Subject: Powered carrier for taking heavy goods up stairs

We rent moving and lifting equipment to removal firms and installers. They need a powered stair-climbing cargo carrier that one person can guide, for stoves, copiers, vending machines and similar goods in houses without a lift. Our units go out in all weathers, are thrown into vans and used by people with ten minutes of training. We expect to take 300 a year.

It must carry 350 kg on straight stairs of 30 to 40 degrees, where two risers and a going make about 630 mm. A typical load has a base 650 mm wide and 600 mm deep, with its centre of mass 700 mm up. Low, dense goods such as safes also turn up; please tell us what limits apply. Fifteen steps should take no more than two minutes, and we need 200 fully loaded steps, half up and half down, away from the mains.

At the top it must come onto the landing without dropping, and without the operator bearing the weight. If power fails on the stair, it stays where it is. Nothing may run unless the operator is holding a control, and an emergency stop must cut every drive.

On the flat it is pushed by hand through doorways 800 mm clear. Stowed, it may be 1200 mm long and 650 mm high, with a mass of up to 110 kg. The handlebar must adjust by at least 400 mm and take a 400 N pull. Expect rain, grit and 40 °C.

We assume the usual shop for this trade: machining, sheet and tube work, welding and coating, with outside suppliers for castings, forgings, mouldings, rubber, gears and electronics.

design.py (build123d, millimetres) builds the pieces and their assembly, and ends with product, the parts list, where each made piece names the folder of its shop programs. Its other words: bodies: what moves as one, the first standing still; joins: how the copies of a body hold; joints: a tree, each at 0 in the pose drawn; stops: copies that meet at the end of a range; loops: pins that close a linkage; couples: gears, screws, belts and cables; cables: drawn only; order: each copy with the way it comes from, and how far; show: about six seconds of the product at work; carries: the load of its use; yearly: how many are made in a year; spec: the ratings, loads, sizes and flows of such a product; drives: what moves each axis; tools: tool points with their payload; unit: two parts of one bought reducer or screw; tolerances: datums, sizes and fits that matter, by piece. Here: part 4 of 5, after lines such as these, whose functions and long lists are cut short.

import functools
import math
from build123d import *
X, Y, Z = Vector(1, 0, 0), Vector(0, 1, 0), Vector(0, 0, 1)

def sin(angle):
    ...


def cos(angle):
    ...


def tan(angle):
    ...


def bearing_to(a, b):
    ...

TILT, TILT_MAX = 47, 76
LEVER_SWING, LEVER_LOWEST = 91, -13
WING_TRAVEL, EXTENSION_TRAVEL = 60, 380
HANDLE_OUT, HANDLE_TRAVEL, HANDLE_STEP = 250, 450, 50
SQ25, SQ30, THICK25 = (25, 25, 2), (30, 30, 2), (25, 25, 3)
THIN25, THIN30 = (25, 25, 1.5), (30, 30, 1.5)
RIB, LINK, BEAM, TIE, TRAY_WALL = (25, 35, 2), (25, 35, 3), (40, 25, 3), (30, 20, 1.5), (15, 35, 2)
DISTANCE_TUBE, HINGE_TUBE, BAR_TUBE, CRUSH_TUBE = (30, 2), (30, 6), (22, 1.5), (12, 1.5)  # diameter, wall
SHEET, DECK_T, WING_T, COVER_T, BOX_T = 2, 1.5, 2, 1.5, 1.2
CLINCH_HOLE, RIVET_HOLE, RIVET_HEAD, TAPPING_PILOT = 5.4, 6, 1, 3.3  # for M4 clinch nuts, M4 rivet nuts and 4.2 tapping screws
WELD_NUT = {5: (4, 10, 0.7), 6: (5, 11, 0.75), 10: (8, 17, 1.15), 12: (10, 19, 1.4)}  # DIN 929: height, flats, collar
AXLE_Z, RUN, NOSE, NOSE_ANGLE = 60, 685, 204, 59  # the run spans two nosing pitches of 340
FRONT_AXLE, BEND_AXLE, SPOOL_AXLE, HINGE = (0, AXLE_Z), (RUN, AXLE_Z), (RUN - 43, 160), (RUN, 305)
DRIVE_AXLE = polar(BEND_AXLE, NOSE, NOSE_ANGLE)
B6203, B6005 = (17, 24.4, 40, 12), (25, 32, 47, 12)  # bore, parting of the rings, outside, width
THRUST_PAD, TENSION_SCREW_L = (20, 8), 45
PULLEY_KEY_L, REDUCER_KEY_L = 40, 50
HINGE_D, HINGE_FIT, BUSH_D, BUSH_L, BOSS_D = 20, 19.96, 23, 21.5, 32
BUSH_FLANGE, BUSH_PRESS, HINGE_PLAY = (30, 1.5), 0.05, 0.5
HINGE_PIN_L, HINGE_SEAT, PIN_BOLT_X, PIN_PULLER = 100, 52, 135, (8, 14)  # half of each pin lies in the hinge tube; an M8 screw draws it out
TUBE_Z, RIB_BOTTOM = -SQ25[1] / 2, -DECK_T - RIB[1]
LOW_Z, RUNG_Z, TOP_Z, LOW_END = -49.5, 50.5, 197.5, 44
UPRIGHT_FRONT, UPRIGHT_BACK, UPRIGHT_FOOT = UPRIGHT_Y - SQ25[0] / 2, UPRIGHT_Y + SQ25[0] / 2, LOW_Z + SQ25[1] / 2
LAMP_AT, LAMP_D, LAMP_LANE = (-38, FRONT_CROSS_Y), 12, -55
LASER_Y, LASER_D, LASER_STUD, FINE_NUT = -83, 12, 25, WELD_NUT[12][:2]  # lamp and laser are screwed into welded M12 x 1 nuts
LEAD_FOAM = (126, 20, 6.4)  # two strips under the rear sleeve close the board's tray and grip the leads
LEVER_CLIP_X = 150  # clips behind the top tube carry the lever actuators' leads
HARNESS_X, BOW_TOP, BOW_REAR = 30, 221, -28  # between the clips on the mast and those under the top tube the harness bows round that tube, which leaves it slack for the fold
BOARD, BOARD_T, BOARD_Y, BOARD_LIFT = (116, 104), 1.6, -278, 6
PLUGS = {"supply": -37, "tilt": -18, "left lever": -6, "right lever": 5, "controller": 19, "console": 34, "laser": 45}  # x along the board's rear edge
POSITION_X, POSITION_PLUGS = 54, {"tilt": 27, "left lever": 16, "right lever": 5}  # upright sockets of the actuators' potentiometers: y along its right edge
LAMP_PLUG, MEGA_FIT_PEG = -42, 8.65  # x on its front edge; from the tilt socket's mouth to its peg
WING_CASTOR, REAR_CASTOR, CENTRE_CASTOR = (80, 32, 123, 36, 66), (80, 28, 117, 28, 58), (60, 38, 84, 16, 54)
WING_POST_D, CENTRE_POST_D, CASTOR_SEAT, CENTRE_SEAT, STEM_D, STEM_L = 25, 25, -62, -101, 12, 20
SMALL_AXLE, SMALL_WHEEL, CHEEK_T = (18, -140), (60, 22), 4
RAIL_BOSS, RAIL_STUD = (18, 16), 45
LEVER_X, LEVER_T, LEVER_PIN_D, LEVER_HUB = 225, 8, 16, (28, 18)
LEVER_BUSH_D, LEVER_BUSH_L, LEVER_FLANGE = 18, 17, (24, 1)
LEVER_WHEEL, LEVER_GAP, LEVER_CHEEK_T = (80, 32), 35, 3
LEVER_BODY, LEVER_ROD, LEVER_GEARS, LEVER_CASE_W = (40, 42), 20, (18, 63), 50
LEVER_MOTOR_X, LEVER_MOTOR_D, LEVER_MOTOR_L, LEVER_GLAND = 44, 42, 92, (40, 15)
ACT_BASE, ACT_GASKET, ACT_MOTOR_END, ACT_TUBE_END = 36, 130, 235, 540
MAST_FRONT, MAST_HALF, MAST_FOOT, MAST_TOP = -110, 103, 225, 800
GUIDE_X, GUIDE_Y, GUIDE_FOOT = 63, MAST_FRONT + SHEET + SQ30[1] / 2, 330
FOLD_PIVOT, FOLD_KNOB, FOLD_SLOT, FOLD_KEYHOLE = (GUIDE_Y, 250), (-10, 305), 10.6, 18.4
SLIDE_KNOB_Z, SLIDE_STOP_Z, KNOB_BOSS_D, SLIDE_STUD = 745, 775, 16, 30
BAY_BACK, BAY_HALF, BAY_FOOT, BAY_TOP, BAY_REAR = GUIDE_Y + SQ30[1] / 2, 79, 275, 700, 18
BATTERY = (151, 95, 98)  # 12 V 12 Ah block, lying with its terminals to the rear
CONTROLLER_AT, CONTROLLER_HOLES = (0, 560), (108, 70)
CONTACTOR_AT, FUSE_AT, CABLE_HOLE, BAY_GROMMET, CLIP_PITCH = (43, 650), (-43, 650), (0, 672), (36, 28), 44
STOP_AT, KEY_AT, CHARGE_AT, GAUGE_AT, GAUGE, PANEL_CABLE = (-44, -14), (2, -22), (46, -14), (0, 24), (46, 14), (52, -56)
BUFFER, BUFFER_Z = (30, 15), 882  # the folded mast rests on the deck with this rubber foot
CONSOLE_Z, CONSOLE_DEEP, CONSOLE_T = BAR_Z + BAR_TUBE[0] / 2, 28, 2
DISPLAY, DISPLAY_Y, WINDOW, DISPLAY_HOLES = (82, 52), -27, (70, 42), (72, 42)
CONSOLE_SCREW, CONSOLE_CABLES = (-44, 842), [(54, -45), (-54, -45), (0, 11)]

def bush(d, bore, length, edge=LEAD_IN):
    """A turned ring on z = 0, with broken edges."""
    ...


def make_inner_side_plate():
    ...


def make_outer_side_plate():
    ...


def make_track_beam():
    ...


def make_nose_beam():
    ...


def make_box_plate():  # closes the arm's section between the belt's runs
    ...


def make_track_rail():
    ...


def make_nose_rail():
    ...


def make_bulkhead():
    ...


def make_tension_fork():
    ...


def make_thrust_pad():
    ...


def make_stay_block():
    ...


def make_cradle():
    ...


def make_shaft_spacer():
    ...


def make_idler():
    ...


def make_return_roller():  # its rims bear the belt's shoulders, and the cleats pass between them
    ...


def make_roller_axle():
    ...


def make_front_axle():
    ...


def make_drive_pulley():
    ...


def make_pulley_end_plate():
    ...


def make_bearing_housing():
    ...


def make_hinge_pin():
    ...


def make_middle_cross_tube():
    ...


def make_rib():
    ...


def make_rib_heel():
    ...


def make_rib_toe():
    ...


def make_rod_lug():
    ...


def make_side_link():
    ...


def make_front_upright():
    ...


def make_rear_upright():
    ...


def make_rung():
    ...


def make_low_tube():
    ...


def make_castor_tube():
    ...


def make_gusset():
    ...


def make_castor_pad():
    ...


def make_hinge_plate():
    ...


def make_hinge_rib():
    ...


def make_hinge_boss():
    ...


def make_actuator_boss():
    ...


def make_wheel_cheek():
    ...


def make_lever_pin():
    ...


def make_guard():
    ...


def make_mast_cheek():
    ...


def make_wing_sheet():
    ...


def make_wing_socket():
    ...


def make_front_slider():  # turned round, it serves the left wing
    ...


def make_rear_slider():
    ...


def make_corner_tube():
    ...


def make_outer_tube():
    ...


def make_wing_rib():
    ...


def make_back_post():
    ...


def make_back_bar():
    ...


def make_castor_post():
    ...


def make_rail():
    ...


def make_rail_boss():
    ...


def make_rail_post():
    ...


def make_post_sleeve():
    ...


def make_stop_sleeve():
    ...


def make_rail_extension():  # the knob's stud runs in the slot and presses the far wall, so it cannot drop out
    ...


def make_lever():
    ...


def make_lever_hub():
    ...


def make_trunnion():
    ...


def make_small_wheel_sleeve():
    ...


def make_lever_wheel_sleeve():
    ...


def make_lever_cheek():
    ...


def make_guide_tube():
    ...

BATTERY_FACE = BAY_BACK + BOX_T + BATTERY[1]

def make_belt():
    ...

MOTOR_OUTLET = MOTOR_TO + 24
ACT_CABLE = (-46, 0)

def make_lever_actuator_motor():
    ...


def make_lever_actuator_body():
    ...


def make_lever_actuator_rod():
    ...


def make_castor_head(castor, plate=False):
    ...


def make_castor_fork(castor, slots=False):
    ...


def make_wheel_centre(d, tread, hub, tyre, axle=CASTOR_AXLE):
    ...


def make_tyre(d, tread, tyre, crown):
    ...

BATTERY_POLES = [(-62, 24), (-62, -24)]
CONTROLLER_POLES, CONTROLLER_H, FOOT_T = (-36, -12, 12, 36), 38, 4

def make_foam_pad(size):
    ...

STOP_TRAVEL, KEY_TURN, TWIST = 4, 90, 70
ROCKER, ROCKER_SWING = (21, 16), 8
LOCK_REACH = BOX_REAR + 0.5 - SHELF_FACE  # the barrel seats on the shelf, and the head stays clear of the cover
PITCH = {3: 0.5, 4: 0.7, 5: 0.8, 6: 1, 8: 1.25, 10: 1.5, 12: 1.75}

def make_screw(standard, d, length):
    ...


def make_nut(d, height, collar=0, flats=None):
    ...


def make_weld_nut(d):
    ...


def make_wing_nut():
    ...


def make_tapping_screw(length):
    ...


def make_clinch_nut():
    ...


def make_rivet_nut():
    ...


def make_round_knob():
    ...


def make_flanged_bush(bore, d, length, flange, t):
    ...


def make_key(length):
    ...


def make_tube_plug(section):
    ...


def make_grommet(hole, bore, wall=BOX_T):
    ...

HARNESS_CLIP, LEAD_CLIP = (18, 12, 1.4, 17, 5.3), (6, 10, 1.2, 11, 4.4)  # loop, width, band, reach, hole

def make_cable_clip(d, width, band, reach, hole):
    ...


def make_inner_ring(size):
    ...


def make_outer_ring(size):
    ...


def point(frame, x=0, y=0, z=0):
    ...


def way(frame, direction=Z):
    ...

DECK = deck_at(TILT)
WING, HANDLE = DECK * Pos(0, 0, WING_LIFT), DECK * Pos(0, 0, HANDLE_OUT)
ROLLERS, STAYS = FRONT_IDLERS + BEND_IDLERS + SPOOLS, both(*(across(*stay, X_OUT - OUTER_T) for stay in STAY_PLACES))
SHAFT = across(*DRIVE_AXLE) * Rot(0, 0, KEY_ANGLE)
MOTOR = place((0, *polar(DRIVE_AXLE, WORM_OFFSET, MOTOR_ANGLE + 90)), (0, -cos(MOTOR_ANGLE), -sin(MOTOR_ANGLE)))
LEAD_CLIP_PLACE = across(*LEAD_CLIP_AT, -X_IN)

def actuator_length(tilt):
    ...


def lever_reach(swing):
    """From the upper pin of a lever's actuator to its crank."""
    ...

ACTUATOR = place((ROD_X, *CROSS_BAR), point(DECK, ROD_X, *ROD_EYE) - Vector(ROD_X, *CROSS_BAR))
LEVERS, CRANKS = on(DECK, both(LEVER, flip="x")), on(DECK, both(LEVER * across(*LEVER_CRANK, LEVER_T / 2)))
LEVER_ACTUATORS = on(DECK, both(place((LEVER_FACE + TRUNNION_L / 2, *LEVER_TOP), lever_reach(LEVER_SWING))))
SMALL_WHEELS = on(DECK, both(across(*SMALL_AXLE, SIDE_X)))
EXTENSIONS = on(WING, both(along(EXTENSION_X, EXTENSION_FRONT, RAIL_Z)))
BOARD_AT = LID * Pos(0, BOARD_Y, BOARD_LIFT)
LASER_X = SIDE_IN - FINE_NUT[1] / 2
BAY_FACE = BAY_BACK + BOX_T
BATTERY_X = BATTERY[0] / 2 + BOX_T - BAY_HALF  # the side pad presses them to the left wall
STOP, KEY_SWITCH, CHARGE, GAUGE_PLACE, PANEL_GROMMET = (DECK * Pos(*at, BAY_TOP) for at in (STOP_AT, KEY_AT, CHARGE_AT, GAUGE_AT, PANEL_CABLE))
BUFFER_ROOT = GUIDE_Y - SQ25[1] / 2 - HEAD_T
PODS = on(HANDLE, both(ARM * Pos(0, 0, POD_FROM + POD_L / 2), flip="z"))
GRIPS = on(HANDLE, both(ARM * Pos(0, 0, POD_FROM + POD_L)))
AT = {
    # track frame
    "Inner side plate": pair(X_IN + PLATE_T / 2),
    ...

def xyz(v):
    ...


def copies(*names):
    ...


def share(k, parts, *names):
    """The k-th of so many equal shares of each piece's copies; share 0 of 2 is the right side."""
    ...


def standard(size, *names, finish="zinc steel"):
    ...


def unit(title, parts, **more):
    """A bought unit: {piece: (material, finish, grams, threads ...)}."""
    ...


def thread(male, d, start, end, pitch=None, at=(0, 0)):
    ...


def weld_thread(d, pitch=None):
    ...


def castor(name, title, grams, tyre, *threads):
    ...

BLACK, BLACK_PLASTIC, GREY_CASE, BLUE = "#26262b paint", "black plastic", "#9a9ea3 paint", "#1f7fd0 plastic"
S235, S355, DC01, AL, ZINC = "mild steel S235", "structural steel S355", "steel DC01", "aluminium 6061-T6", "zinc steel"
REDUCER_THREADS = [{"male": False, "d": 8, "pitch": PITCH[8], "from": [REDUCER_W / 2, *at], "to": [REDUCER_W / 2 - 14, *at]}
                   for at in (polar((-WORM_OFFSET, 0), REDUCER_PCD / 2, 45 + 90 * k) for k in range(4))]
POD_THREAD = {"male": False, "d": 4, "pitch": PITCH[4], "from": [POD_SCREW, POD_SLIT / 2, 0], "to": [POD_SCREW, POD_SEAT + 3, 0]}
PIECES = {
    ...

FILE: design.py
    **standard("ISO10511 M4", "Housing nut"),
    **standard("ISO7040 M6", "Pin nut"),
    **standard("ISO7040 M8", "Small wheel nut", "Lever wheel nut", "Rail stop nut"),
    **standard("ISO7040 M8", "Rail nut", finish="blackened steel"),
    **standard("ISO7040 M10", "Axle nut", "Stay nut"),
    **standard("ISO7040 M12", "Rod nut"),
    **standard("DIN315 M6", "Wing nut"),
    **standard("ISO7089 M8", "Rail washer", finish="blackened steel"),
    **standard("ISO7089 M10", "Axle washer", "Trunnion washer"),
    **standard("ISO7089 M12", "Rod washer"),
    **standard("CLINCH M4", "Clip clinch nut", "Bay clinch nut", "Panel clinch nut", "Console clinch nut"),
    **standard("STANDOFF M3x6", "Standoff"),
    **standard("BEARING 6203", "Roller bearing inner ring", "Roller bearing outer ring", finish="steel"),
    **standard("BEARING 6005", "Shaft bearing inner ring", "Shaft bearing outer ring", finish="steel"),
    **unit("large or penny washer ISO7093 M8, 24 x 2, zinc steel", {"Lever washer": (ZINC, ZINC, 6)}),
    **unit("parallel key DIN6885 A 8 x 7 x 50, steel C45", {"Reducer key": ("steel", "steel", 21)}),
    **unit("parallel key DIN6885 A 8 x 7 x 40, steel C45", {"Pulley key": ("steel", "steel", 17)}),
    **unit("flanged composite bush 20 x 23 x 21.5, flange 30", {"Hinge bush": ("steel strip with bronze and PTFE lining", "steel", 20)}),
    **unit("flanged composite bush 16 x 18 x 17, flange 24", {"Lever bush": ("steel strip with bronze and PTFE lining", "steel", 8)}),
    **unit("blind rivet nut M4, flat head, sheet 0.5-3, steel", {name: (ZINC, ZINC, 1.4, thread(False, 4, -5.5, -10)) for name in ("Lid rivet nut", "Clip rivet nut")}),
    **unit("shim ring 12 x 18 x 1, DIN 988", {"Fold shim": ("steel", "blackened steel", 1.1)}),
    **unit("shoulder screw 12 x 8, M10, ISO 7379, 12.9", {"Fold screw, thread lock": ("steel", "blackened steel", 33, thread(True, 10, 0, -16))}),
    **unit("hexagon weld nut DIN 929 M5", {name: ("steel", BLACK, 2, weld_thread(5)) for name in (
        "Track beam weld nut", "Nose beam weld nut", "Inner plate weld nut", "Outer plate weld nut", "Access weld nut", "Wing stop weld nut", "Slide stop weld nut", "Shelf weld nut")}),
    **unit("hexagon weld nut DIN 929 M6", {"Clamp weld nut": ("steel", BLACK, 3, weld_thread(6))}),
    **unit("hexagon weld nut DIN 929 M10", {"Mast weld nut": ("steel", BLACK, 10, weld_thread(10))}),
    **unit("hexagon nut DIN 934 M10, plain steel, for welding", {"Pivot nut": ("steel", BLACK, 10, thread(False, 10, 0, WELD_NUT[10][0]))}),
    **unit("hexagon weld nut DIN 929 M12x1", {"Lamp weld nut": ("steel", BLACK, 14, weld_thread(12, 1))}),
    **unit("hexagon nut DIN 934 M12x1, plain steel, for welding", {"Laser weld nut": ("steel", BLACK, 14, thread(False, 12, 0, FINE_NUT[0], 1))}),
    **unit("round clamping knob 42, M8x45 stud", {"Rail knob": ("PA6 and steel", "#3c3c40 plastic", 42, thread(True, 8, 0, -RAIL_STUD))}),
    **unit("rubber buffer 30 x 15, stud M5 x 8", {"Mast buffer": ("rubber and steel", "black rubber", 20, thread(True, 5, 0, -8))}),
    **unit("star knob 40, M8x30 stud, DIN 6336", {"Slide knob": ("PA6 and steel", BLACK_PLASTIC, 32, thread(True, 8, 0, -SLIDE_STUD))}),
    **unit("star knob 50 with protruding steel hub 18, M10x20 stud", {"Fold knob": ("steel and PA6", BLACK_PLASTIC, 75, thread(True, 10, 0, -20))}),
    **unit("ribbed insert for square tube 25 x 25 x 1.5", {name: ("LDPE", "#3c3c40 plastic", 4) for name in ("Wing plug", "Handle plug")}),
    **unit("rubber grommet for a 12 mm hole, 12 x 8, 1.2 mm panel", {"Grommet": ("rubber", "black rubber", 1)}, flexible=True),
    **unit("rubber grommet 8 x 5 for a 2 mm wall", {"Lamp grommet": ("rubber", "black rubber", 0.4)}, flexible=True),
    **unit("rubber grommet 8 x 5 for a 3 mm wall", {"Front grommet": ("rubber", "black rubber", 0.4)}, flexible=True),
    **unit("rubber grommet for a 36 mm hole, 36 x 28, 1.2 mm panel", {"Bay grommet": ("rubber", "black rubber", 5)}, flexible=True),
    **unit("nylon harness clip 18 mm, M5", {"Cable clip": ("pa6", BLACK_PLASTIC, 2)}),
    **unit("nylon harness clip 18 mm, M4", {"Harness clip": ("pa6", BLACK_PLASTIC, 2)}),
    **unit("self-gripping edge trim for 2 mm sheet, 5 x 8, 70 long", {"Edge trim": ("PVC", "black rubber", 3)}),
    **unit("nylon lead clip 6 mm, M4", {name: ("pa6", BLACK_PLASTIC, 0.6) for name in ("Lead clip", "Lever lead clip")}),
    **unit("self-adhesive EPDM foam strip 30 x 6, 150 long", {"Foam pad": ("foam", "black rubber", 4)}),
    **unit("self-adhesive EPDM foam strip 20 x 6.4, 126 long", {"Lead foam": ("foam", "black rubber", 3)}),
    **unit("self-adhesive EPDM foam tape 6 x 1.5, 520 long", {"Lid gasket": ("foam", "black rubber", 1)}),
    **unit("thin panel nut M22x1.5, hexagon 27, 3 thick, brass", {"Panel nut": ("brass", "nickel", 6, thread(False, 22, 0, 3, 1.5))}),
    **unit("stair-climber track belt, 20 mm pitch, 103 teeth, 56 wide, cleated, corded rubber, nylon-faced teeth, with guide rib", {"Belt": ("rubber", BLUE, 1420)}, flexible=True),
    **unit("gear motor 24 V 500 W, 3000 rpm, suppressed, with thermal switch, worm reducer 250:1, spring brake 2 N m", {
        "Reducer case": ("aluminium", BLACK, 2100, *REDUCER_THREADS), "Reducer output": ("steel and bronze", "steel", 1400), "Reducer worm": ("steel", "steel", 330),
        "Motor stator": ("steel", BLACK, 2300), "Motor rotor": ("steel and copper", "copper", 1600), "Motor brake": ("steel", ZINC, 700),
        "Brake cover": ("aluminium", GREY_CASE, 260), "Motor grommet": ("rubber", "black rubber", 4)}),
    **unit("electric linear actuator 24 V, 8000 N, 7 mm/s, stroke 400, with adjustable end switches and position potentiometer", {
        "Actuator gear case": ("aluminium", "#66696e paint", 1500), "Actuator gasket": ("rubber", "black rubber", 10), "Actuator motor": ("aluminium and steel", GREY_CASE, 1350),
        "Actuator tube": ("aluminium", "aluminium", 1470), "Actuator rod": ("stainless steel", "chrome", 1130)}),
    **unit("electric linear actuator 24 V, 6000 N, 5 mm/s, stroke 120, 290 closed, with parallel motor, adjustable end switches and position potentiometer", {
        "Lever actuator motor": ("aluminium and steel", "#4a4c50 paint", 1030), "Lever actuator body": ("aluminium", BLACK, 450), "Lever actuator rod": ("stainless steel", "chrome", 400)}),
    **castor("Wing", "swivel castor 80 x 32, polyurethane, stem M12 x 20, 200 kg", (130, 260, 80, 85), "#f0c020 plastic", thread(True, STEM_D, 0, STEM_L)),
    **castor("Rear", "swivel castor 80 x 28, polyurethane, plate 88 x 60, 150 kg", (170, 180, 60, 70), "#55565a plastic"),
    **castor("Centre", "compact heavy-duty swivel castor 60 x 38, polyurethane, stem M12 x 20, 300 kg", (120, 190, 75, 50), "#77787c plastic", thread(True, STEM_D, 0, STEM_L)),
    **unit("wheel 60 x 22, polyurethane tyre, bore 12, 100 kg", {"Small wheel": ("PA6", "#8b8d90 plastic", 30), "Small wheel tyre": ("polyurethane", "#55565a plastic", 30)}),
    **unit("wheel 80 x 32, polyurethane tyre, bore 12, 230 kg", {"Lever wheel": ("PA6", "white plastic", 85), "Lever wheel tyre": ("polyurethane", BLUE, 75)}),
    **unit("sealed lead battery 12 V 12 Ah, 151 x 98 x 95, M5 screw terminals", {"Battery": ("lead and ABS", BLACK_PLASTIC, 3700)}),
    **unit("reversing motor controller 24 V 70 A, for permanent-magnet motors, with enable input, brake output, thermal input and fault output", {"Motor controller": ("aluminium", "aluminium", 380)}),
    **unit("contactor 24 V coil, 80 A, with suppression diode", {"Contactor": ("PA6 and copper", BLACK_PLASTIC, 160)}),
    **unit("three-way fuse holder with bolt-down fuse 60 A and blade fuses 20 A and 7.5 A", {"Fuse holder": ("PA6", BLACK_PLASTIC, 62)}),
    **unit("emergency stop button 22 mm, 32 mm head, twist release, 2 NC", {
        "Emergency stop body": ("pa6", BLACK_PLASTIC, 31, thread(True, 22, 0, -14, 1.5)), "Emergency stop head": ("pa6", "red plastic", 9)}),
    **unit("key switch 22 mm, 24 V 5 A, 1 NO", {"Key switch": ("zinc", "chrome", 45, thread(True, 22, 0, -14, 1.5)), "Switch key": ("brass", "nickel", 10)}),
    **unit("charging socket 22 mm, 3 poles with drive inhibit, 24 V 5 A", {"Charging socket": ("zinc", BLACK_PLASTIC, 25, thread(True, 22, 0, -14, 1.5))}),
    **unit("battery gauge 24 V, for a cut-out 46 x 14", {"Battery gauge": ("ABS", "#2fb457 plastic", 20)}),
    **unit("LED tilt display 24 V, serial, with inputs for throttle and switches, and two through terminals", {"Tilt display": ("ABS", "#55585e plastic", 110, *(
        thread(False, 3, 0, 8, at=(sx * DISPLAY_HOLES[0] / 2, sy * DISPLAY_HOLES[1] / 2)) for sx in (1, -1) for sy in (1, -1)))}),
    **unit("handlebar switch pod for 22 mm bar, two-pole tilt and lever rockers, 24 V", {
        "Tilt switch pod": ("PA6", BLACK_PLASTIC, 70, POD_THREAD), "Tilt rocker": ("PA6", "#3c3c40 plastic", 4), "Lever rocker": ("PA6", "#3c3c40 plastic", 4)}),
    **unit("twist throttle for 22 mm bar, Hall sensor, spring return, with idle switch and direction switch", {
        "Throttle pod": ("PA6", BLACK_PLASTIC, 95, POD_THREAD), "Direction rocker": ("PA6", "red plastic", 4), "Throttle grip": ("PA6 tube with rubber", "black rubber", 65)}),
    **unit("handlebar grip for 22 mm bar, 112 long", {"Grip": ("rubber", "black rubber", 55)}),
    **unit("LED pilot lamp 12 mm, blue, 24 V 20 mA", {"Lamp": ("PC", "#2a2aff plastic", 4, thread(True, LAMP_D, 0, -FINE_NUT[0], 1))}),
    **unit("line laser module M12, red, class 1, 24 V 30 mA", {"Line laser": ("aluminium", BLACK, 25, thread(True, LASER_D, 0, -LASER_STUD, 1))}),
    **unit("key-operated screw lock, barrel 12, stud M5", {"Cover lock": ("zinc", "chrome", 30, thread(True, 5, -LOCK_REACH, -LOCK_REACH - 6))}),
}

# ---------------------------------------------------------------- bodies and joints
SIDES = list(enumerate(("right", "left")))
FRAME_WELDMENT = ["Front sleeve", "Rear sleeve", "Front cross tube", "Middle cross tube", "Tray wall", "Rear beam", "Rib", "Rib heel", "Rib toe", "Centre panel", "Rod lug", "Centre post", "Clamp weld nut", "Wing stop weld nut", "Side link",
                  "Front upright", "Rear upright", "Rung", "Low tube", "Castor tube", "Gusset", "Top tube", "Castor pad", "Hinge plate", "Hinge boss", "Hinge rib", "Actuator boss", "Wheel cheek", "Lever pin", "Guard",
                  "Base plate", "Mast cheek", "Access weld nut", "Lamp weld nut", "Laser weld nut"]
TRUNNION_SET = ["Trunnion", "Trunnion washer", "Trunnion bolt, thread lock"]
NAMES = list(AT)
BODIES, JOINTS = {"track frame": copies("Inner side plate")}, []


def run_of(first, last):
    return NAMES[NAMES.index(first):NAMES.index(last) + 1]


def joint(name, parent, members, frame, axis=Z, kind="hinge", body=None, **more):
    """A body, and the joint that carries it: through the origin of frame, along that frame's axis. Its members leave the parent."""
    BODIES[parent] = [copy for copy in BODIES[parent] if copy not in members]
    BODIES[body or name] = members
    JOINTS.append({"name": name, "type": kind, "on": parent, "moves": body or name, "at": xyz(frame.position), "axis": xyz(way(frame, axis)), **more})


joint("track drive", "track frame", copies("Drive shaft", "Reducer key", "Pulley key", "Shaft spacer", "Shaft bearing inner ring", "Drive pulley", "Pulley end plate",
                                           "Pulley screw, thread lock", "Reducer output"), SHAFT, body="drive shaft")
joint("motor rotor", "track frame", copies("Motor rotor", "Reducer worm"), MOTOR)
ROLLER_NAMES = [f"{side} {roller}" for roller in ("front idler", "bend idler", "return roller") for s, side in SIDES]
for k, (name, wheel) in enumerate(zip(ROLLER_NAMES, copies("Idler", "Return roller"))):
    joint(name, "track frame", [wheel, *share(k, len(ROLLERS), "Roller bearing outer ring")], Pos(ROLLERS[k].position), X)
joint("tilt", "track frame", copies(*FRAME_WELDMENT, *run_of("Access cover", "Line laser"), "Hinge bush", "Eye sleeve", "Rod bolt", "Rod washer", "Rod nut", "Rear castor head", "Castor screw, thread lock", "Centre castor head",
                                    "Small wheel sleeve", "Small wheel bolt", "Small wheel nut", "Lever washer", "Lever screw, thread lock", *TRUNNION_SET, "Wing stop screw", "Wing clamp bolt", "Wing nut"),
      Pos(0, *HINGE), -X, body="tilt frame", range=[-TILT, TILT_MAX - TILT])
ROD_RANGE = [round(actuator_length(tilt) - actuator_length(TILT), 2) for tilt in (0, TILT_MAX)]
joint("actuator swing", "track frame", copies(*run_of("Actuator gear case", "Actuator tube")), ACTUATOR, X, body="tilt actuator")
joint("tilt stroke", "tilt actuator", copies("Actuator rod"), ACTUATOR, kind="slide", body="tilt rod", range=ROD_RANGE)
LEVER_RANGE = [0, round(lever_reach(LEVER_LOWEST).length - lever_reach(LEVER_SWING).length, 2)]
for s, side in SIDES:
    joint(f"{side} lever", "tilt frame", share(s, 2, "Lever", "Lever hub", "Lever cheek", "Lever bush", "Lever wheel sleeve", "Lever wheel bolt", "Lever wheel nut", "Crank nut") + share(2 + s, 4, *TRUNNION_SET),
          LEVERS[s], -X, range=[0, LEVER_SWING - LEVER_LOWEST])
    joint(f"{side} lever wheel", f"{side} lever", share(s, 2, "Lever wheel", "Lever wheel tyre"), AT["Lever wheel"][s])
    joint(f"{side} actuator swing", "tilt frame", share(s, 2, "Lever actuator motor", "Lever actuator body"), LEVER_ACTUATORS[s], X, body=f"{side} lever actuator")
    joint(f"{side} lever stroke", f"{side} lever actuator", share(s, 2, "Lever actuator rod"), LEVER_ACTUATORS[s], kind="slide", body=f"{side} lever rod", range=LEVER_RANGE)
    joint(f"{side} small wheel", "tilt frame", share(s, 2, "Small wheel", "Small wheel tyre"), SMALL_WHEELS[s])
    joint(f"{side} wing", "tilt frame", share(s, 2, *run_of("Wing sheet", "Wing peg"), "Wing castor head"), AT["Rear slider"][s], kind="slide", range=[-WING_TRAVEL, 0],
          holds_by=share(s, 2, "Wing clamp bolt", "Front slider"))
    joint(f"{side} rail extension", f"{side} wing", share(s, 2, "Rail extension") + share(2 * s, 4, "Wing plug"), EXTENSIONS[s], -Z, kind="slide",
          range=[0, EXTENSION_TRAVEL], holds_by=share(s, 2, "Rail knob", "Rail extension"))
for name, piece, s, parent in [(f"{side} {kind.lower()} castor", f"{kind} castor", s, f"{side} wing" if kind == "Wing" else "tilt frame")
                               for kind in ("Wing", "Rear") for s, side in SIDES] + [("centre castor", "Centre castor", 0, "tilt frame")]:
    joint(name, parent, [f"{piece} fork-{s + 1}"], AT[f"{piece} fork"][s])
    joint(f"{name} wheel", name, [f"{piece} wheel-{s + 1}", f"{piece} tyre-{s + 1}"], AT[f"{piece} wheel"][s])
FOLD_BACK = -round(math.degrees((FOLD_KEYHOLE - 10) / 2 / math.dist(FOLD_PIVOT, FOLD_KNOB)), 1)  # with the knobs slack, their studs reach the back of the keyholes
BUFFER_RIM = (BUFFER_ROOT - BUFFER[1], BUFFER_Z + BUFFER[0] / 2)
FOLD = round(180 - bearing_to(FOLD_PIVOT, BUFFER_RIM) + math.degrees(math.asin(FOLD_PIVOT[1] / math.dist(FOLD_PIVOT, BUFFER_RIM))), 2)  # the buffer meets the deck
SLIDE_KNOBS_SLACK = {"right slide knob": 180, "left slide knob": 3 * 360}
joint("mast fold", "tilt frame", copies(*run_of("Mast", "Battery gauge")) + ["Grommet-1"], DECK * Pos(0, *FOLD_PIVOT), X, body="mast", range=[FOLD_BACK, FOLD], holds_by=["Fold knob-1", "Mast cheek-1"],
      after={**SLIDE_KNOBS_SLACK, "handle slide": -HANDLE_OUT, **{f"{side} fold knob": 5 * 360 for s, side in SIDES}})
joint("handle slide", "mast", copies(*run_of("Handle tube", "Throttle grip")) + copies("Grommet")[1:], HANDLE * Pos(0, GUIDE_Y, SLIDE_STOP_Z - HANDLE_OUT), kind="slide", body="handle",
      range=[-HANDLE_OUT, HANDLE_TRAVEL - HANDLE_OUT], holds_by=["Slide knob-1", "Handle tube-1"], after=SLIDE_KNOBS_SLACK)  # the left knob's stud locks it too
for s, side in SIDES:
    for name, d, turns in (("Fold knob", 10, 12), ("Slide knob", 8, 23)):
        joint(f"{side} {name.lower()}", "mast", share(s, 2, name), AT[name][s], kind="screw", pitch=PITCH[d], range=[0, turns * 360], comes_out=True)
# The tilt and lever rockers spring back to the middle, and the direction rocker stays where it is put
for name, pod in (("Tilt rocker", "Tilt switch pod"), ("Lever rocker", "Tilt switch pod"), ("Direction rocker", "Throttle pod")):
    joint(name.lower(), "handle", copies(name), AT[name][0], range=[-ROCKER_SWING, ROCKER_SWING], holds_by=copies(name, pod))
joint("throttle", "handle", copies("Throttle grip"), GRIPS[1], range=[0, TWIST], holds_by="hand")
joint("emergency stop", "mast", copies("Emergency stop head"), STOP, -Z, kind="slide", range=[0, STOP_TRAVEL], holds_by=copies("Emergency stop head", "Emergency stop body"))
joint("key", "mast", copies("Switch key"), KEY_SWITCH, range=[0, KEY_TURN], holds_by=copies("Switch key", "Key switch"))


def joined(kind, *chains):
    """Joins from each piece of a chain to the next, copy by copy on the same side."""
    joins = []
    for chain in chains:
        for a, b in zip(map(copies, chain), map(copies, chain[1:])):
            most = max(len(a), len(b))
            joins += [[a[k * len(a) // most], b[k * len(b) // most], kind] for k in range(most)]
    return joins


JOINS = [
    *joined("weld", ("Front tie", "Inner side plate", "Rear tie"), *(("Inner side plate", web, "Outer side plate") for web in ("Track beam", "Nose beam", "Bulkhead", "Box plate")),
            ("Bulkhead", "Track beam", "Track beam weld nut"), ("Nose beam", "Nose beam weld nut"), ("Hinge tube", "Inner side plate", "Inner plate weld nut"), ("Outer side plate", "Outer plate weld nut"),
            ("Inner side plate", "Cradle"), ("Tension fork", "Thrust pad")),
    *joined("weld", ("Clamp weld nut", "Front sleeve", "Front cross tube", "Rib", "Rear sleeve", "Rear beam", "Side link", "Front upright", "Top tube", "Mast cheek", "Base plate", "Guard", "Front upright"),
            ("Front sleeve", "Rod lug", "Front cross tube"), ("Rib", "Rib heel", "Rear beam", "Base plate"), ("Rib heel", "Rear sleeve", "Wing stop weld nut"), ("Rib", "Centre panel", "Centre post"),
            ("Rib", "Rib toe", "Front cross tube"), ("Middle cross tube", "Centre panel", "Tray wall", "Rib"), ("Castor tube", "Gusset", "Front upright"),
            ("Castor pad", "Castor tube", "Front upright", "Rung", "Rear upright", "Low tube", "Castor tube"), ("Rear upright", "Hinge plate", "Front upright"), ("Hinge plate", "Hinge rib", "Hinge boss", "Hinge plate", "Actuator boss"),
            ("Low tube", "Wheel cheek", "Lever pin"), ("Guard", "Rear beam", "Mast cheek"), ("Top tube", "Hinge plate"), ("Base plate", "Access weld nut"), ("Front cross tube", "Lamp weld nut")),
    *([tube, rib, "weld"] for tube in copies("Middle cross tube") for rib in copies("Rib")),
    ["Centre post-1", "Middle cross tube-1", "weld"], ["Laser weld nut-1", "Side link-1", "weld"],
    *joined("weld", ("Lever hub", "Lever", "Lever cheek")),
    *joined("weld", ("Front slider", "Wing socket", "Corner tube", "Outer tube", "Rear slider", "Wing rib", "Corner tube"), ("Castor post", "Outer tube", "Back post", "Back bar"),
            *(("Wing sheet", tube) for tube in ("Wing socket", "Corner tube", "Outer tube", "Wing rib")), ("Rail post", "Rail", "Rail boss")),
    *joined("weld", ("Mast weld nut", "Mast", "Pivot nut"), ("Guide tube", "Lashing eye", "Mast", "Guide tube", "Battery bay", "Box floor"), ("Mast", "Knob boss", "Guide tube", "Slide stop weld nut"), ("Shelf weld nut", "Shelf", "Battery bay")),
    *joined("weld", ("Head tube", "Handle tube"), ("Head tube", "Head plate", "Handle tube", "Handlebar", "Console")),
    ["Right hand guard-1", "Handle tube-1", "weld"], ["Left hand guard-1", "Handle tube-2", "weld"],
    *([ring, wheel, "press"] for k, wheel in enumerate(copies("Idler", "Return roller")) for ring in share(k, len(ROLLERS), "Roller bearing outer ring")),
    *([ring, axle, "press"] for k, axle in enumerate(copies("Front axle", "Roller axle")) for ring in share(k, len(ROLLERS), "Roller bearing inner ring")),
    *joined("press", ("Shaft bearing outer ring", "Bearing housing"), ("Hinge bush", "Hinge boss"), ("Lever bush", "Lever hub"), ("Standoff", "Board lid"), ("Handle plug", "Handle tube"),
            ("Grip", "Handlebar"), ("Bay clinch nut", "Battery bay"), ("Panel clinch nut", "Battery bay"), ("Edge trim", "Mast"), ("Console clinch nut", "Console floor")),
    ["Clip clinch nut-1", "Inner side plate-2", "press"],
    *joined("press", ("Battery gauge", "Control panel")),  # held by its snap fingers
    *joined("crimp", ("Lid rivet nut", "Rib"), ("Clip rivet nut", "Top tube")),  # set with a rivet tool, which folds a collar behind the wall
    ["Foam pad-1", "Shelf-1", "glue"], ["Foam pad-2", "Battery bay-1", "glue"], ["Foam pad-3", "Battery strap-1", "glue"],
    ["Lead foam-1", "Rear sleeve-1", "glue"], ["Lead foam-2", "Board lid-1", "glue"], ["Lid gasket-1", "Board lid-1", "glue"],
    *([plug, tube, "press"] for s, side in SIDES for plug, tube in zip(share(s, 2, "Wing plug"), share(s, 2, "Rail extension", "Back bar"))),  # all tube plugs hold by their ribs
    *joined("clamp", ("Tilt switch pod", "Handlebar", "Throttle pod")),
]


# ---------------------------------------------------------------- order of assembly
def fit(members, travel, direction=Z, frame=None):
    """Steps for the copies named (or all of a piece); each comes from a direction of its own, or of frame."""
    steps = {}
    for copy in copies(members) if isinstance(members, str) else members:
        name, number = copy.rsplit("-", 1)
        steps.setdefault(tuple(xyz(way(frame or AT[name][int(number) - 1], direction))), []).append(copy)
    return [{"put": names, "from": list(start), "travel": travel} for start, names in steps.items()]


def inward(name, travel):
    """Right copies from the right, left copies from the left."""
    return [{"put": share(s, 2, name), "from": xyz(X * (1 - 2 * s)), "travel": travel} for s, side in SIDES]


def together(members, start, travel):
    return [{"put": members, "from": xyz(start), "travel": travel}]


def aside(name, first, steps, start, travel):
    """A group that is built on the bench, and its way in."""
    return [{"group": name, "steps": [{"put": first}, *steps]}, *together([f"@{name}"], start, travel)]


def bearing(name, k, travel):
    return together([f"{name} inner ring-{k + 1}", f"{name} outer ring-{k + 1}"], way(AT[f"{name} inner ring"][k]), travel)


def roller_group(k, start):
    def mine(name):
        return share(k, len(ROLLERS), name)

    steps = [*bearing("Roller bearing", 2 * k + 1, 16), *fit(copies("Front axle", "Roller axle")[k:k + 1], 65), *bearing("Roller bearing", 2 * k, 20)]
    if k < 2:
        steps += aside(f"{SIDES[k][1]} fork", share(k, 2, "Tension fork"), fit(share(k, 2, "Thrust pad"), 10, Y, Pos()), Y, 70)
    bolt, washer = fit(copies("Front axle bolt", "Axle bolt")[k:k + 1], 82), fit(mine("Axle washer"), 20)
    return [*aside(ROLLER_NAMES[k], copies("Idler", "Return roller")[k:k + 1], steps, start, 110), *(washer + bolt if k < 2 else bolt + washer), *fit(mine("Axle nut"), 20)]


def lever_group(s, side):
    def mine(*names):
        return share(s, 2, *names)

    out = X * (1 - 2 * s)
    steps = [*fit(mine("Lever hub"), 20), *fit(mine("Lever cheek"), 20), *fit(mine("Lever bush"), 20),
             *aside(f"{side} lever wheel", mine("Lever wheel", "Lever wheel tyre"), fit(mine("Lever wheel sleeve"), 30), way(LEVERS[s], Y), 70), *fit(mine("Lever wheel bolt"), 62), *fit(mine("Lever wheel nut"), 15)]
    return [*aside(f"{side} lever", mine("Lever"), steps, out, 25), *together(mine("Lever actuator motor", "Lever actuator body", "Lever actuator rod"), out, 60)]


def wing_group(s, side):
    def mine(*names):
        return share(s, 2, *names)

    under = [step for name in ("Outer tube", "Corner tube", "Wing socket") for step in fit(mine(name), 40, -Z, DECK)]
    steps = [*under, *fit(mine("Front slider"), 40, -X), *fit(mine("Rear slider"), 40, -Z, DECK), *fit(mine("Wing rib"), 40, -Z, DECK), *fit(mine("Castor post"), 20, -Z),
             *fit(mine("Back post"), 20), *fit(mine("Back bar"), 20, Z, DECK)]
    rail = [*fit(mine("Rail post"), 20, Z, DECK), *fit(mine("Rail boss"), 10)]
    return [*aside(f"{side} wing", mine("Wing sheet"), steps, X * (1 - 2 * s), 150), *aside(f"{side} rail", mine("Rail"), rail, way(DECK, -Z), 40)]


def castor_steps(kind):
    return [step for s, frame in enumerate(AT[f"{kind} castor head"]) for step in together([f"{kind} castor {part}-{s + 1}" for part in ("head", "fork", "wheel", "tyre")], way(frame, -Z), 25)]


FRAME_STEPS = [
    *fit("Rear beam", 30, Y, DECK), *fit("Rib", 40, -Z, DECK), *fit("Rib heel", 20, -Z, DECK), *fit("Middle cross tube", 40, -Z, DECK), *fit("Tray wall", 40, -Z, DECK),
    *fit("Front cross tube", 30, -Y, DECK), *fit("Rib toe", 20, -Z, DECK),
    *fit("Front sleeve", 30, -Y, DECK), *fit("Centre panel", 20), *fit("Centre post", 30, -Z), *fit("Rod lug", 20, -Z), *fit("Clamp weld nut", 10), *fit("Wing stop weld nut", 10), *inward("Side link", 30),
    *(step for name in ("Front upright", "Castor tube", "Gusset", "Low tube", "Rung", "Rear upright", "Hinge plate", "Hinge boss", "Actuator boss") for step in inward(name, 50)),
    *fit("Hinge rib", 20, Y),
    *fit("Top tube", 30, Z, DECK), *fit("Castor pad", 20, -Z), *fit("Wheel cheek", 40, -Z), *inward("Lever pin", 60), *fit("Mast cheek", 30, -Y), *fit("Guard", 50, -Y), *fit("Base plate", 30, -Y),
    *fit("Access weld nut", 8), *fit("Lamp weld nut", 10), *fit("Laser weld nut", 20), *fit("Hinge bush", 22), *fit("Lid rivet nut", 12), *fit("Lamp", 15), *fit("Front grommet", 8), *fit("Lamp grommet", 8),
    *fit("Line laser", 30), *fit("Rib screw", 12), *fit(["Lead foam-1"], 20),
    *aside("board", copies("Board lid"), [*fit("Standoff", 10, -Z), *fit("Control board", 10), *fit("Board screw", 8), *fit("Lid gasket", 10), *fit(["Lead foam-2"], 10)], way(DECK, -Z), 40), *fit("Lid screw", 18),
    *fit("Clip rivet nut", 12), *fit("Lever lead clip", 10), *fit("Lever clip screw", 18), *fit("Harness clip", 10), *fit("Harness clip screw", 18),
    *(step for s, side in SIDES for step in aside(f"{side} small wheel", share(s, 2, "Small wheel", "Small wheel tyre"), fit(share(s, 2, "Small wheel sleeve"), 30), way(DECK, -Z), 50)),
    *fit("Small wheel bolt", 47), *fit("Small wheel nut", 15),
    *castor_steps("Rear"), *fit("Castor screw, thread lock", 12), *castor_steps("Centre"),
]

MAST_STEPS = [
    *fit("Mast weld nut", 10), *fit("Pivot nut", 10), *fit("Guide tube", 40, Y), *fit("Lashing eye", 30, X), *fit("Knob boss", 50, Y, DECK), *fit("Slide stop weld nut", 8),
    *aside("bay", copies("Battery bay"), [*fit("Bay clinch nut", 5), *fit("Panel clinch nut", 5)], way(DECK, Y), 30), *fit("Box floor", 20, -Z), *aside("shelf", copies("Shelf"), fit("Shelf weld nut", 8), way(DECK, Y), 100), *fit(copies("Foam pad")[:2], 70, Y, DECK),
    *fit("Back rail", 20, -Y), *fit("Back rail screw", 24),
    *fit("Cable clip", 30, -Z, DECK), *fit("Clip screw", 14), *fit("Clip nut", 10), *fit("Edge trim", 10, -Z), *fit("Bay grommet", 10), *fit("Motor controller", 100), *fit("Contactor", 60), *fit("Fuse holder", 60), *fit("Bay screw", 95),
]
PANEL_STEPS = [*together(copies("Emergency stop body", "Emergency stop head"), way(DECK), 45), *together(copies("Key switch", "Switch key"), way(DECK), 45),
               *fit("Charging socket", 45), *fit("Panel nut", 45), *fit("Battery gauge", 25), *fit(["Grommet-1"], 10)]
HANDLE_STEPS = [
    *fit("Handle tube", 30, Y), *fit("Head tube", 30, Y, DECK), *fit("Handlebar", 30, Y), *fit("Console", 40), *fit("Right hand guard", 20, X), *fit("Left hand guard", 20, -X), *fit("Handle plug", 15), *fit("Mast buffer", 10),
    *aside("display", copies("Console floor"), [*fit("Console clinch nut", 5), *fit("Tilt display", 30), *fit("Display screw", 8), *fit(copies("Grommet")[1:], 10)], way(DECK, -Z), 35), *fit("Console screw, thread lock", 10),
    *together(copies("Tilt switch pod", "Tilt rocker", "Lever rocker"), way(GRIPS[0]), 155), *together(copies("Throttle pod", "Direction rocker", "Throttle grip"), way(GRIPS[1]), 155),
    *fit("Pod screw", 32), *fit("Grip", 112),
]
ORDER = [
    {"put": ["Inner side plate-1"]}, *fit("Front tie", 30, -Z), *fit("Rear tie", 30, -Z), *aside("left inner plate", ["Inner side plate-2"], fit("Clip clinch nut", 5), -X, 30),
    *fit("Hinge tube", 280), *fit("Cradle", 10, -Z), *fit("Inner plate weld nut", 8), *inward("Track beam", 30), *inward("Nose beam", 30), *fit("Track beam weld nut", 8), *fit("Nose beam weld nut", 8), *inward("Bulkhead", 30), *inward("Box plate", 30),
    *(step for s, side in SIDES for step in aside(f"{side} outer plate", share(s, 2, "Outer side plate"), fit(share(s, 2, "Outer plate weld nut"), 8), X * (1 - 2 * s), 30)),
    *fit("Lead clip", 10), *fit("Lead clip screw", 10), *fit("Track rail", 20, -Z), *fit("Nose rail", 20, -Z), *fit("Rail screw, thread lock", 18), *fit("Stay block", 60, Z, Pos()), *fit("Stay screw", 12),
    *aside("gear motor", copies(*run_of("Reducer case", "Motor grommet")), [*fit("Torque arm", 10, X), *fit("Torque arm screw, thread lock", 22)], way(MOTOR, -Z), 280),
    *aside("drive shaft", copies("Drive shaft"), fit("Reducer key", 10), X, 330), *fit("Shaft spacer", 120),
    *(step for s, side in SIDES for step in aside(f"{side} bearing housing", share(s, 2, "Bearing housing"), bearing("Shaft bearing", s, 15), X * (1 - 2 * s), 80)),
    *fit("Housing screw", 18),
    *({"put": [nut], "path": [xyz(way(at) * 14), xyz(Vector(0, at.position.Y - DRIVE_AXLE[0], at.position.Z - DRIVE_AXLE[1]) * 2)]} for nut, at in zip(copies("Housing nut"), AT["Housing nut"])),
    *fit("Pulley key", 10), *fit("Drive pulley", 60), *fit("Pulley end plate", 10), *fit("Pulley screw, thread lock", 22),
    *fit("Tension nut", 10), *fit("Tension screw", TENSION_SCREW_L + 2),
    *(step for k, start in enumerate((-Y, -Y, Vector(0, 0.5, -0.866), Vector(0, 0.5, -0.866))) for step in roller_group(k, start)),
    {"put": copies("Belt"), "in_place": "threaded"},  # each endless belt is worked over its outer plate while the return roller is out
    *(step for k in (4, 5) for step in roller_group(k, Vector(0, -0.6, 0.8))),
    *fit("Stay bolt", 82), *fit("Stay nut", 20),
    *aside("tilt actuator", copies(*run_of("Actuator gear case", "Actuator rod")), [*fit("Eye sleeve", 40), *fit("Cross bar", 160), *fit("Short eye spacer", 50), *fit("Long eye spacer", 120, -Z)],
           way(AT["Cradle"][0], X), 100),
    *fit("Cross bar bolt, thread lock", 82), *fit("Right track cover", 60), *fit("Left track cover", 60), *fit("Right nose cover", 170), *fit("Left nose cover", 170), *fit("Cover screw", 12),
    *aside("tilt frame", copies("Rear sleeve"), FRAME_STEPS, way(DECK), 400),
    *fit("Hinge pin", HINGE_PIN_L + 2), *fit("Pin bolt", 42), *fit("Pin nut", 25), *fit("Rod washer", 10), *fit("Rod bolt", 72), *fit("Rod nut", 25),
    *(step for s, side in SIDES for step in lever_group(s, side)),
    *fit("Lever washer", 10), *fit("Lever screw, thread lock", 18), *fit("Trunnion", 22), *fit("Trunnion washer", 5), *fit("Trunnion bolt, thread lock", 37), *fit("Crank nut", 10),
    *(step for s, side in SIDES for step in wing_group(s, side)),
    *fit("Wing peg", 12), *fit("Wing stop screw", 12), *fit("Wing nut", 10), *fit("Wing clamp bolt", 32), *fit("Post sleeve", 56, -Z), *fit("Stop sleeve", 31, -Z), *fit("Rail washer", 5),
    *fit("Rail bolt", 72), *fit("Rail nut", 18), *fit("Rail stop bolt", 47), *fit("Rail stop nut", 18),
    *fit("Rail extension", 510, -Z), *fit("Rail knob", RAIL_STUD + 2), *fit("Wing plug", 15), *castor_steps("Wing"),
    *aside("mast", copies("Mast"), MAST_STEPS, way(DECK), 120), *fit("Fold shim", 5), *fit("Fold screw, thread lock", 28), *fit("Fold knob", 22),
    *aside("handle", copies("Head plate"), HANDLE_STEPS, way(DECK), 300), *fit("Slide stop screw", 12), *fit("Slide knob", 32),
    *aside("control panel", copies("Control panel"), PANEL_STEPS, way(DECK), 50), *fit("Panel screw", 10),
    *fit(["Battery-1"], 110, Y), *fit(["Battery-2"], 110, Y), *aside("strap", copies("Battery strap"), fit(["Foam pad-3"], 10), way(DECK), 30), *fit("Strap screw", 14),
    *fit("Battery cover", 125, Y), *fit("Box screw", 10), *fit("Cover lock", 35), *fit("Access cover", 10, -Y), *fit("Access screw", 12),
    *fit("Foot ledge", 10, -Y), *fit("Ledge screw", 12),
]


# ---------------------------------------------------------------- leads
def lead(d, colour, *runs):
    """A cable along runs (body, frame, point, point ...), with every corner rounded."""
    corners = [(body, point(frame, *p)) for body, frame, *points in runs for p in points]
    spans = [b - a for (_, a), (_, b) in zip(corners, corners[1:])]
    through = [(*corners[0], spans[0])]
    for (body, at), into, out in zip(corners[1:], spans, spans[1:]):
        cut = max(2, 3.4 * d * tan(into.get_angle(out) / 2))
        through += [(body, at - into.normalized() * min(cut, into.length * 0.49 * (1 + (into is spans[0]))), into),
                    (body, at + out.normalized() * min(cut, out.length * 0.49 * (1 + (out is spans[-1]))), out)]
    through.append((*corners[-1], spans[-1]))
    return {"d": d, "finish": f"{colour} rubber", "through": [[body, xyz(at), xyz(heading.normalized())] for body, at, heading in through]}


def boxed(*points):
    return "mast", DECK, *points


def framed(*points):
    return "tilt frame", DECK, *points


def down_the_mast(slot, x, y):
    """Through the bay's grommet at slot, down behind the mast's web, through a clip at x, y, in a slack bow round the top tube and through a clip under it."""
    loop = HARNESS_CLIP[0] / 2 + HARNESS_CLIP[2]
    lie = y - MAST_FRONT - SHEET - loop
    under = TOP_Z - SQ25[1] / 2 - RIVET_HEAD - loop - lie
    return (boxed((slot[0], -50, CABLE_HOLE[1] + slot[1]), (slot[0], y, CABLE_HOLE[1] + slot[1]), (x, y, 600), (x, y, BOW_TOP + lie)),
            framed((x, BOW_REAR + lie, BOW_TOP + lie), (x, BOW_REAR + lie, under), (x, GUIDE_Y + lie, under)))


def to_board(plug, lane, reach=6):
    """From behind the base plate, under the rear beam, and by reach into a plug of the control board."""
    return framed((lane, -84, 20), (lane, -84, -31), (lane, -135, -31), (plug, -190, -30), (plug, BOARD_Y + BOARD[1] / 2 - reach, -28))


def backwards(*runs):
    return [(body, frame, *points[::-1]) for body, frame, *points in runs[::-1]]


def to_motor(x, shift):
    """Past the hinge, along the motor's left side and into its brake cover."""
    return "track frame", MOTOR, (x - 12, 72, 62), (x - 22, 34 + shift, 125), (x - 22, 40 + shift, MOTOR_OUTLET - 16), (-38, 76, MOTOR_OUTLET + shift), (shift / 3, 74, MOTOR_OUTLET + shift), (shift / 3, 39, MOTOR_OUTLET + shift)


def lever_lead(s, plug, lane):
    side = 1 - 2 * s
    loop = UPRIGHT_BACK + RIVET_HEAD + LEAD_CLIP[0] / 2 + LEAD_CLIP[2], TOP_Z - LEAD_CLIP[3]
    over = [(side * 240, 24, 335), (side * 196, -36, 270), (side * (LEVER_CLIP_X + 36), *loop), (side * (LEVER_CLIP_X - 30), *loop), (side * 54, -46, 160), (side * 54, -50, 104), (lane, -60, 84), (lane, -84, 56)]
    return lead(5, "black", (f"{SIDES[s][1]} lever actuator", LEVER_ACTUATORS[s], (*LEVER_GLAND, LEVER_GEARS[0] - 8), (*LEVER_GLAND, -44)), framed(*over), to_board(plug, lane))


def position_lead(k, actuator, y):
    """The potentiometer's three cores leave an actuator's lead at its plug, and pass over the board to their own socket."""
    x, mouth, z = PLUGS[actuator], BOARD[1] / 2 - 7, 11 + 3 * k
    return lead(2, "grey", ("tilt frame", BOARD_AT, (x, mouth, 9), (x, mouth, z + 8), (POSITION_X - 12, y, z + 8), (POSITION_X, y, z + 8), (POSITION_X, y, 8)))


def coil(turns=10, radius=16):
    """The coiled lead from the control panel up to the console."""
    foot, head = Vector(PANEL_CABLE[0] - 10, -36, BAY_TOP + 62), Vector(*CONSOLE_CABLES[2], CONSOLE_Z - CONSOLE_DEEP + HANDLE_OUT - 45)
    through = []
    for k in range(4 * turns + 1):
        at = foot + (head - foot) * (k / (4 * turns)) + Vector(cos(90 * k), sin(90 * k), 0) * radius
        heading = (head - foot) / (2 * math.pi * turns) + Vector(-sin(90 * k), cos(90 * k), 0) * radius
        through.append(["mast" if k < 2 * turns else "handle", xyz(point(DECK, *at)), xyz(way(DECK, heading.normalized()))])
    return through


def console_lead():
    floor = CONSOLE_Z - CONSOLE_DEEP
    lower = lead(4.3, "black", *backwards(boxed((*PANEL_CABLE, BAY_TOP + 22), (*PANEL_CABLE, CABLE_HOLE[1] + 6), (30, -44, CABLE_HOLE[1] + 6)),
                                          *down_the_mast((9, 6), 16, -97.5), framed((16, -93, 135), (46, -84, 85)), to_board(PLUGS["console"], 46)))
    upper = lead(4.3, "black", ("handle", HANDLE, (*CONSOLE_CABLES[2], floor - 12), (*CONSOLE_CABLES[2], floor + 11), (0, DISPLAY_Y + DISPLAY[1] / 2, floor + 20)))
    return {**lower, "through": lower["through"] + coil() + upper["through"]}


POLE_X, POLE_Y, POLE_Z = BATTERY_X + BATTERY_POLES[0][0] + 5, BATTERY_FACE + 4, [BAY_FOOT + (k + 0.5) * BATTERY[2] + z for k in (0, 1) for x, z in BATTERY_POLES[::-1]]
STUD_Y, (MINUS_Z, M2_Z, M1_Z, PLUS_Z) = BAY_FACE + CONTROLLER_H + 4, (CONTROLLER_AT[1] + z for z in CONTROLLER_POLES)
CABLES = [
    lead(5.5, "black", boxed((POLE_X, POLE_Y, POLE_Z[1]), (-34, 28, POLE_Z[1]), (-34, 28, POLE_Z[2]), (POLE_X, POLE_Y, POLE_Z[2]))),
    lead(5.5, "red", boxed((POLE_X, POLE_Y, POLE_Z[3]), (-36, 28, POLE_Z[3]), (-36, 28, 515), (-55, -52, 590), (-55, -52, 646))),
    lead(5.5, "black", boxed((POLE_X, POLE_Y, POLE_Z[0]), (-22, 29, POLE_Z[0]), (-22, 29, MINUS_Z), (-10, STUD_Y + 2, MINUS_Z), (17, STUD_Y, MINUS_Z))),
    lead(5.5, "red", boxed((-27, -52, 650), (-12, -52, 650), (10, -30, 650), (25, -30, 650))),
    lead(5.5, "red", boxed((57, -30, 646), (57, -30, PLUS_Z), (27, STUD_Y, PLUS_Z))),
    lead(5.5, "red", boxed((17, STUD_Y, M1_Z), (-4, -32, M1_Z), (-4, -28, 640)), *down_the_mast((-3, -3), -9.5, -101), framed((-14, -96, 124), (-24, -30, 124)), to_motor(-28, 4)),
    lead(5.5, "black", boxed((17, STUD_Y, M2_Z), (-11, -26, M2_Z), (-11, -28, 640)), *down_the_mast((-10, -3), -16.5, -101), framed((-21, -96, 124), (-31, -30, 124)), to_motor(-35, -3)),
    lead(5.5, "red", boxed((57, -27.5, 650), (57, 4, 650), (-27, 4, 655), (-29, -49.5, 661))),
    lead(3.5, "red", boxed((-57, -49.5, 661), (-57, -31, 661), (-4, -31, 678)), *down_the_mast((-4, 6), -10, -94), framed((-12, -91, 148), (-55, -84, 128)), to_board(PLUGS["supply"] + 3.6, -55, 14)),
    lead(3.5, "black", boxed((22, STUD_Y + 3, MINUS_Z), (22, -14, MINUS_Z), (-9, -14, 560), (-9, -14, 630), (-9, -38, 660)), *down_the_mast((-9, 6), -15, -94), framed((-17, -91, 152), (-59, -84, 132)),
         to_board(PLUGS["supply"] - 3.6, -59, 14)),
    lead(4.3, "grey", boxed((-22, STUD_Y + 4, CONTROLLER_AT[1]), (-22, -10, CONTROLLER_AT[1]), (6, -20, 600), (6, -22, 640)), *down_the_mast((6, -3), 10, -97.5), framed((10, -93, 132), (38, -84, 82)),
         to_board(PLUGS["controller"], 38)),
    console_lead(),
    lead(4.8, "black", boxed((-22, STUD_Y + 4, CONTROLLER_AT[1] - 8), (-22, -8, CONTROLLER_AT[1] - 8), (1, -18, 600), (1, -27, 640)), *down_the_mast((2, 6), 13, -92.5),
         framed((13, -84, 112), (-36, -62, 112), (-42, -25, 112)), to_motor(-42, 0)),
    lead(3, "black", boxed((-22, STUD_Y + 4, CONTROLLER_AT[1] - 12), (-22, -16, CONTROLLER_AT[1] - 12), (-44, -9, 580), (-44, -9, 660))),
    lead(6, "black", *backwards(to_board(PLUGS["tilt"], -39)), framed((-39, -84, 50), (-78, -30, 100)),
         ("track frame", LEAD_CLIP_PLACE, *((-LEAD_CLIP[3], along_it, LEAD_CLIP[0] / 2 + LEAD_CLIP[2]) for along_it in (24, -20))), ("track frame", Pos(), (-76, RUN - 39, 170), (-76, RUN - 55, 112), (-72, RUN - 135, 112)),
         ("tilt actuator", ACTUATOR, (-100, 44, 30), (-62, 44, 170), (-54, 44, ACT_MOTOR_END + 25), (*ACT_CABLE, ACT_MOTOR_END + 25), (*ACT_CABLE, ACT_MOTOR_END + 3))),
    lever_lead(0, PLUGS["right lever"], 30),
    lever_lead(1, PLUGS["left lever"], -30),
    *(position_lead(k, *plug) for k, plug in enumerate(POSITION_PLUGS.items())),
    lead(3, "black", framed((LASER_X, LASER_Y, LASER_STUD - LINK[1]), (LASER_X, LASER_Y, 45), (130, -68, 50), (54, -68, 50)), to_board(PLUGS["laser"], 54)),
    lead(3, "black", framed((*LAMP_AT, -SQ25[1]), (*LAMP_AT, TUBE_Z), (LAMP_AT[0], -780, TUBE_Z), (LAMP_LANE, -700, -14), (LAMP_LANE, -405, -14), (LAMP_LANE, -375, -19),
                            (LAMP_LANE, -338, -19), (LAMP_PLUG, BOARD_Y - BOARD[1] / 2 + 2, -26))),
    *(lead(3.5, "black", ("handle", pod, (-4, -23, -10), (-4, -50, -10)), ("handle", HANDLE, (x, y, 790), (x, y, 846), (math.copysign(DISPLAY[0] / 2, x), y, 846))) for pod, (x, y) in zip(PODS, CONSOLE_CABLES)),
    lead(2, "red", boxed((-31, -49.5, 639), (-31, -36, 639), (-22, -22, 640), (0, -22, 640), (0, -22, 660))),
    lead(2, "red", boxed((4, -18, 660), (4, -18, 646), (-41, -14, 646), (-41, -14, 660))),
    lead(2, "red", boxed((-47, -14, 660), (-47, -14, 636), (38, -20, 626), (38, -34.5, 640))),
    lead(2, "black", boxed((50, -34.5, 640), (50, -22, 625), (40, -22, MINUS_Z), (27, STUD_Y, MINUS_Z))),
    lead(2, "red", boxed((6, -17, 660), (6, -17, 650), (10, 24, 655), (10, 24, 680))),
    lead(2, "black", boxed((-10, 24, 680), (-10, 24, 560), (14, -12, 530), (20, STUD_Y + 3, MINUS_Z + 2))),
    lead(2.5, "red", boxed((43, -14, 672), (43, -14, 634), (-31, -24, 622), (-31, -52, 622), (-31, -52, 636.5))),
    lead(2, "grey", boxed((46, -19, 672), (46, -17, 610), (-22, -4, 584), (-22, -22, CONTROLLER_AT[1] + 8), (-22, STUD_Y + 4, CONTROLLER_AT[1] + 8))),
    lead(2.5, "black", boxed((49, -10, 672), (49, -4, 600), (34, -10, 530), (24, STUD_Y + 3, MINUS_Z + 2))),
]


if __name__ == "__main__":
    inner_side_plate = make_inner_side_plate()
    outer_side_plate = make_outer_side_plate()
    track_beam = make_track_beam()
    nose_beam = make_nose_beam()
    bulkhead = make_bulkhead()
    box_plate = make_box_plate()
    weld_nut_m5 = make_weld_nut(5)
    clinch_nut = make_clinch_nut()
    iso7380_m4x8 = make_screw("ISO7380", 4, 8)
    track_rail = make_track_rail()
    nose_rail = make_nose_rail()
    iso10642_m5x16 = make_screw("ISO10642", 5, 16)
    stay_block = make_stay_block()
    iso7380_m4x10 = make_screw("ISO7380", 4, 10)
    cradle = make_cradle()
    iso7380_m10x80 = make_screw("ISO7380", 10, 80)
    iso7380_m5x10 = make_screw("ISO7380", 5, 10)
    idler = make_idler()
    return_roller = make_return_roller()
    inner_6203 = make_inner_ring(B6203)
    outer_6203 = make_outer_ring(B6203)
    front_axle = make_front_axle()
    roller_axle = make_roller_axle()
    tension_fork = make_tension_fork()
    thrust_pad = make_thrust_pad()
    tension_screw = make_screw("ISO4017", 8, TENSION_SCREW_L)
    nut_m8 = make_nut(8, 6.8)
    iso4762_m10x80 = make_screw("ISO4762", 10, 80)
    washer_m10 = bush(20, 10.5, 2, 0)
    lock_nut_m10 = make_nut(10, 8.4, 3)
    belt = make_belt()
    pulley_key = make_key(PULLEY_KEY_L)
    shaft_spacer = make_shaft_spacer()
    bearing_housing = make_bearing_housing()
    iso10642_m4x16 = make_screw("ISO10642", 4, 16)
    lock_nut_m4 = make_nut(4, 3.2, 1.8)
    inner_6005 = make_inner_ring(B6005)
    outer_6005 = make_outer_ring(B6005)
    drive_pulley = make_drive_pulley()
    pulley_end_plate = make_pulley_end_plate()
    iso7380_m8x20 = make_screw("ISO7380", 8, 20)
    iso4762_m8x20 = make_screw("ISO4762", 8, 20)
    hinge_pin = make_hinge_pin()
    iso4762_m6x40 = make_screw("ISO4762", 6, 40)
    lock_nut_m6 = make_nut(6, 5.2, 1.8)
    hinge_bush = make_flanged_bush(HINGE_D, BUSH_D, BUSH_L, *BUSH_FLANGE)
    iso4017_m12x70 = make_screw("ISO4017", 12, 70)
    washer_m12 = bush(24, 13, 2.5, 0)
    lock_nut_m12 = make_nut(12, 10.8, 3.6)
    rib = make_rib()
    rib_heel = make_rib_heel()
    rib_toe = make_rib_toe()
    middle_cross_tube = make_middle_cross_tube()
    rod_lug = make_rod_lug()
    weld_nut_m6 = make_weld_nut(6)
    side_link = make_side_link()
    front_upright = make_front_upright()
    rear_upright = make_rear_upright()
    rung = make_rung()
    low_tube = make_low_tube()
    castor_tube = make_castor_tube()
    gusset = make_gusset()
    castor_pad = make_castor_pad()
    hinge_plate = make_hinge_plate()
    hinge_boss = make_hinge_boss()
    hinge_rib = make_hinge_rib()
    actuator_boss = make_actuator_boss()
    wheel_cheek = make_wheel_cheek()
    lever_pin = make_lever_pin()
    guard = make_guard()
    mast_cheek = make_mast_cheek()
    rivet_nut = make_rivet_nut()
    iso7380_m4x16 = make_screw("ISO7380", 4, 16)
    standoff = bush(4.2, 3, BOARD_LIFT, 0)
    iso7380_m3x6 = make_screw("ISO7380", 3, 6)
    lead_foam = make_foam_pad(LEAD_FOAM)
    lead_clip = make_cable_clip(*LEAD_CLIP)
    small_grommet = make_grommet(8, 5, SQ25[2])
    wing_castor_head = make_castor_head(WING_CASTOR)
    wing_castor_fork = make_castor_fork(WING_CASTOR)
    wing_castor_wheel = make_wheel_centre(*WING_CASTOR[:2], WING_CASTOR[1] + 3.6, 10)
    wing_castor_tyre = make_tyre(*WING_CASTOR[:2], 10, 4)
    rear_castor_head = make_castor_head(REAR_CASTOR, plate=True)
    rear_castor_fork = make_castor_fork(REAR_CASTOR, slots=True)
    rear_castor_wheel = make_wheel_centre(*REAR_CASTOR[:2], REAR_CASTOR[1] + 3.6, 11)
    rear_castor_tyre = make_tyre(*REAR_CASTOR[:2], 11, 6)
    iso4017_m6x10 = make_screw("ISO4017", 6, 10)
    small_wheel = make_wheel_centre(*SMALL_WHEEL, SQ25[0] - 0.6, 8, CRUSH_TUBE[0])
    small_tyre = make_tyre(*SMALL_WHEEL, 8, 5)
    small_wheel_sleeve = make_small_wheel_sleeve()
    iso7380_m8x45 = make_screw("ISO7380", 8, 45)
    lock_nut_m8 = make_nut(8, 6.8, 2.4)
    lever = make_lever()
    lever_hub = make_lever_hub()
    lever_cheek = make_lever_cheek()
    lever_bush = make_flanged_bush(LEVER_PIN_D, LEVER_BUSH_D, LEVER_BUSH_L, *LEVER_FLANGE)
    large_washer_m8 = bush(24, 8.4, 2, 0)
    iso7380_m8x16 = make_screw("ISO7380", 8, 16)
    lever_wheel = make_wheel_centre(*LEVER_WHEEL, LEVER_GAP - 0.6, 9, CRUSH_TUBE[0])
    lever_tyre = make_tyre(*LEVER_WHEEL, 9, 4)
    lever_wheel_sleeve = make_lever_wheel_sleeve()
    iso7380_m8x60 = make_screw("ISO7380", 8, 60)
    lever_actuator_motor = make_lever_actuator_motor()
    lever_actuator_body = make_lever_actuator_body()
    lever_actuator_rod = make_lever_actuator_rod()
    trunnion = make_trunnion()
    iso4017_m10x35 = make_screw("ISO4017", 10, 35)
    thin_nut_m10 = make_nut(10, 5)
    wing_sheet = make_wing_sheet()
    wing_socket = make_wing_socket()
    front_slider = make_front_slider()
    rear_slider = make_rear_slider()
    corner_tube = make_corner_tube()
    outer_tube = make_outer_tube()
    wing_rib = make_wing_rib()
    back_post = make_back_post()
    back_bar = make_back_bar()
    castor_post = make_castor_post()
    rail = make_rail()
    rail_post = make_rail_post()
    rail_boss = make_rail_boss()
    post_sleeve = make_post_sleeve()
    stop_sleeve = make_stop_sleeve()
    washer_m8 = bush(16, 8.4, 1.6, 0)
    iso7380_m8x70 = make_screw("ISO7380", 8, 70)
    rail_extension = make_rail_extension()
    rail_knob = make_round_knob()
    tube_plug = make_tube_plug(THIN25)
    tapping_screw = make_tapping_screw(9.5)
    iso10642_m5x10 = make_screw("ISO10642", 5, 10)
    iso4762_m5x10 = make_screw("ISO4762", 5, 10)
    iso4017_m6x30 = make_screw("ISO4017", 6, 30)
    wing_nut = make_wing_nut()
    guide_tube = make_guide_tube()
    weld_nut_m10 = make_weld_nut(10)
    pivot_nut = make_nut(10, WELD_NUT[10][0], flats=WELD_NUT[10][1])
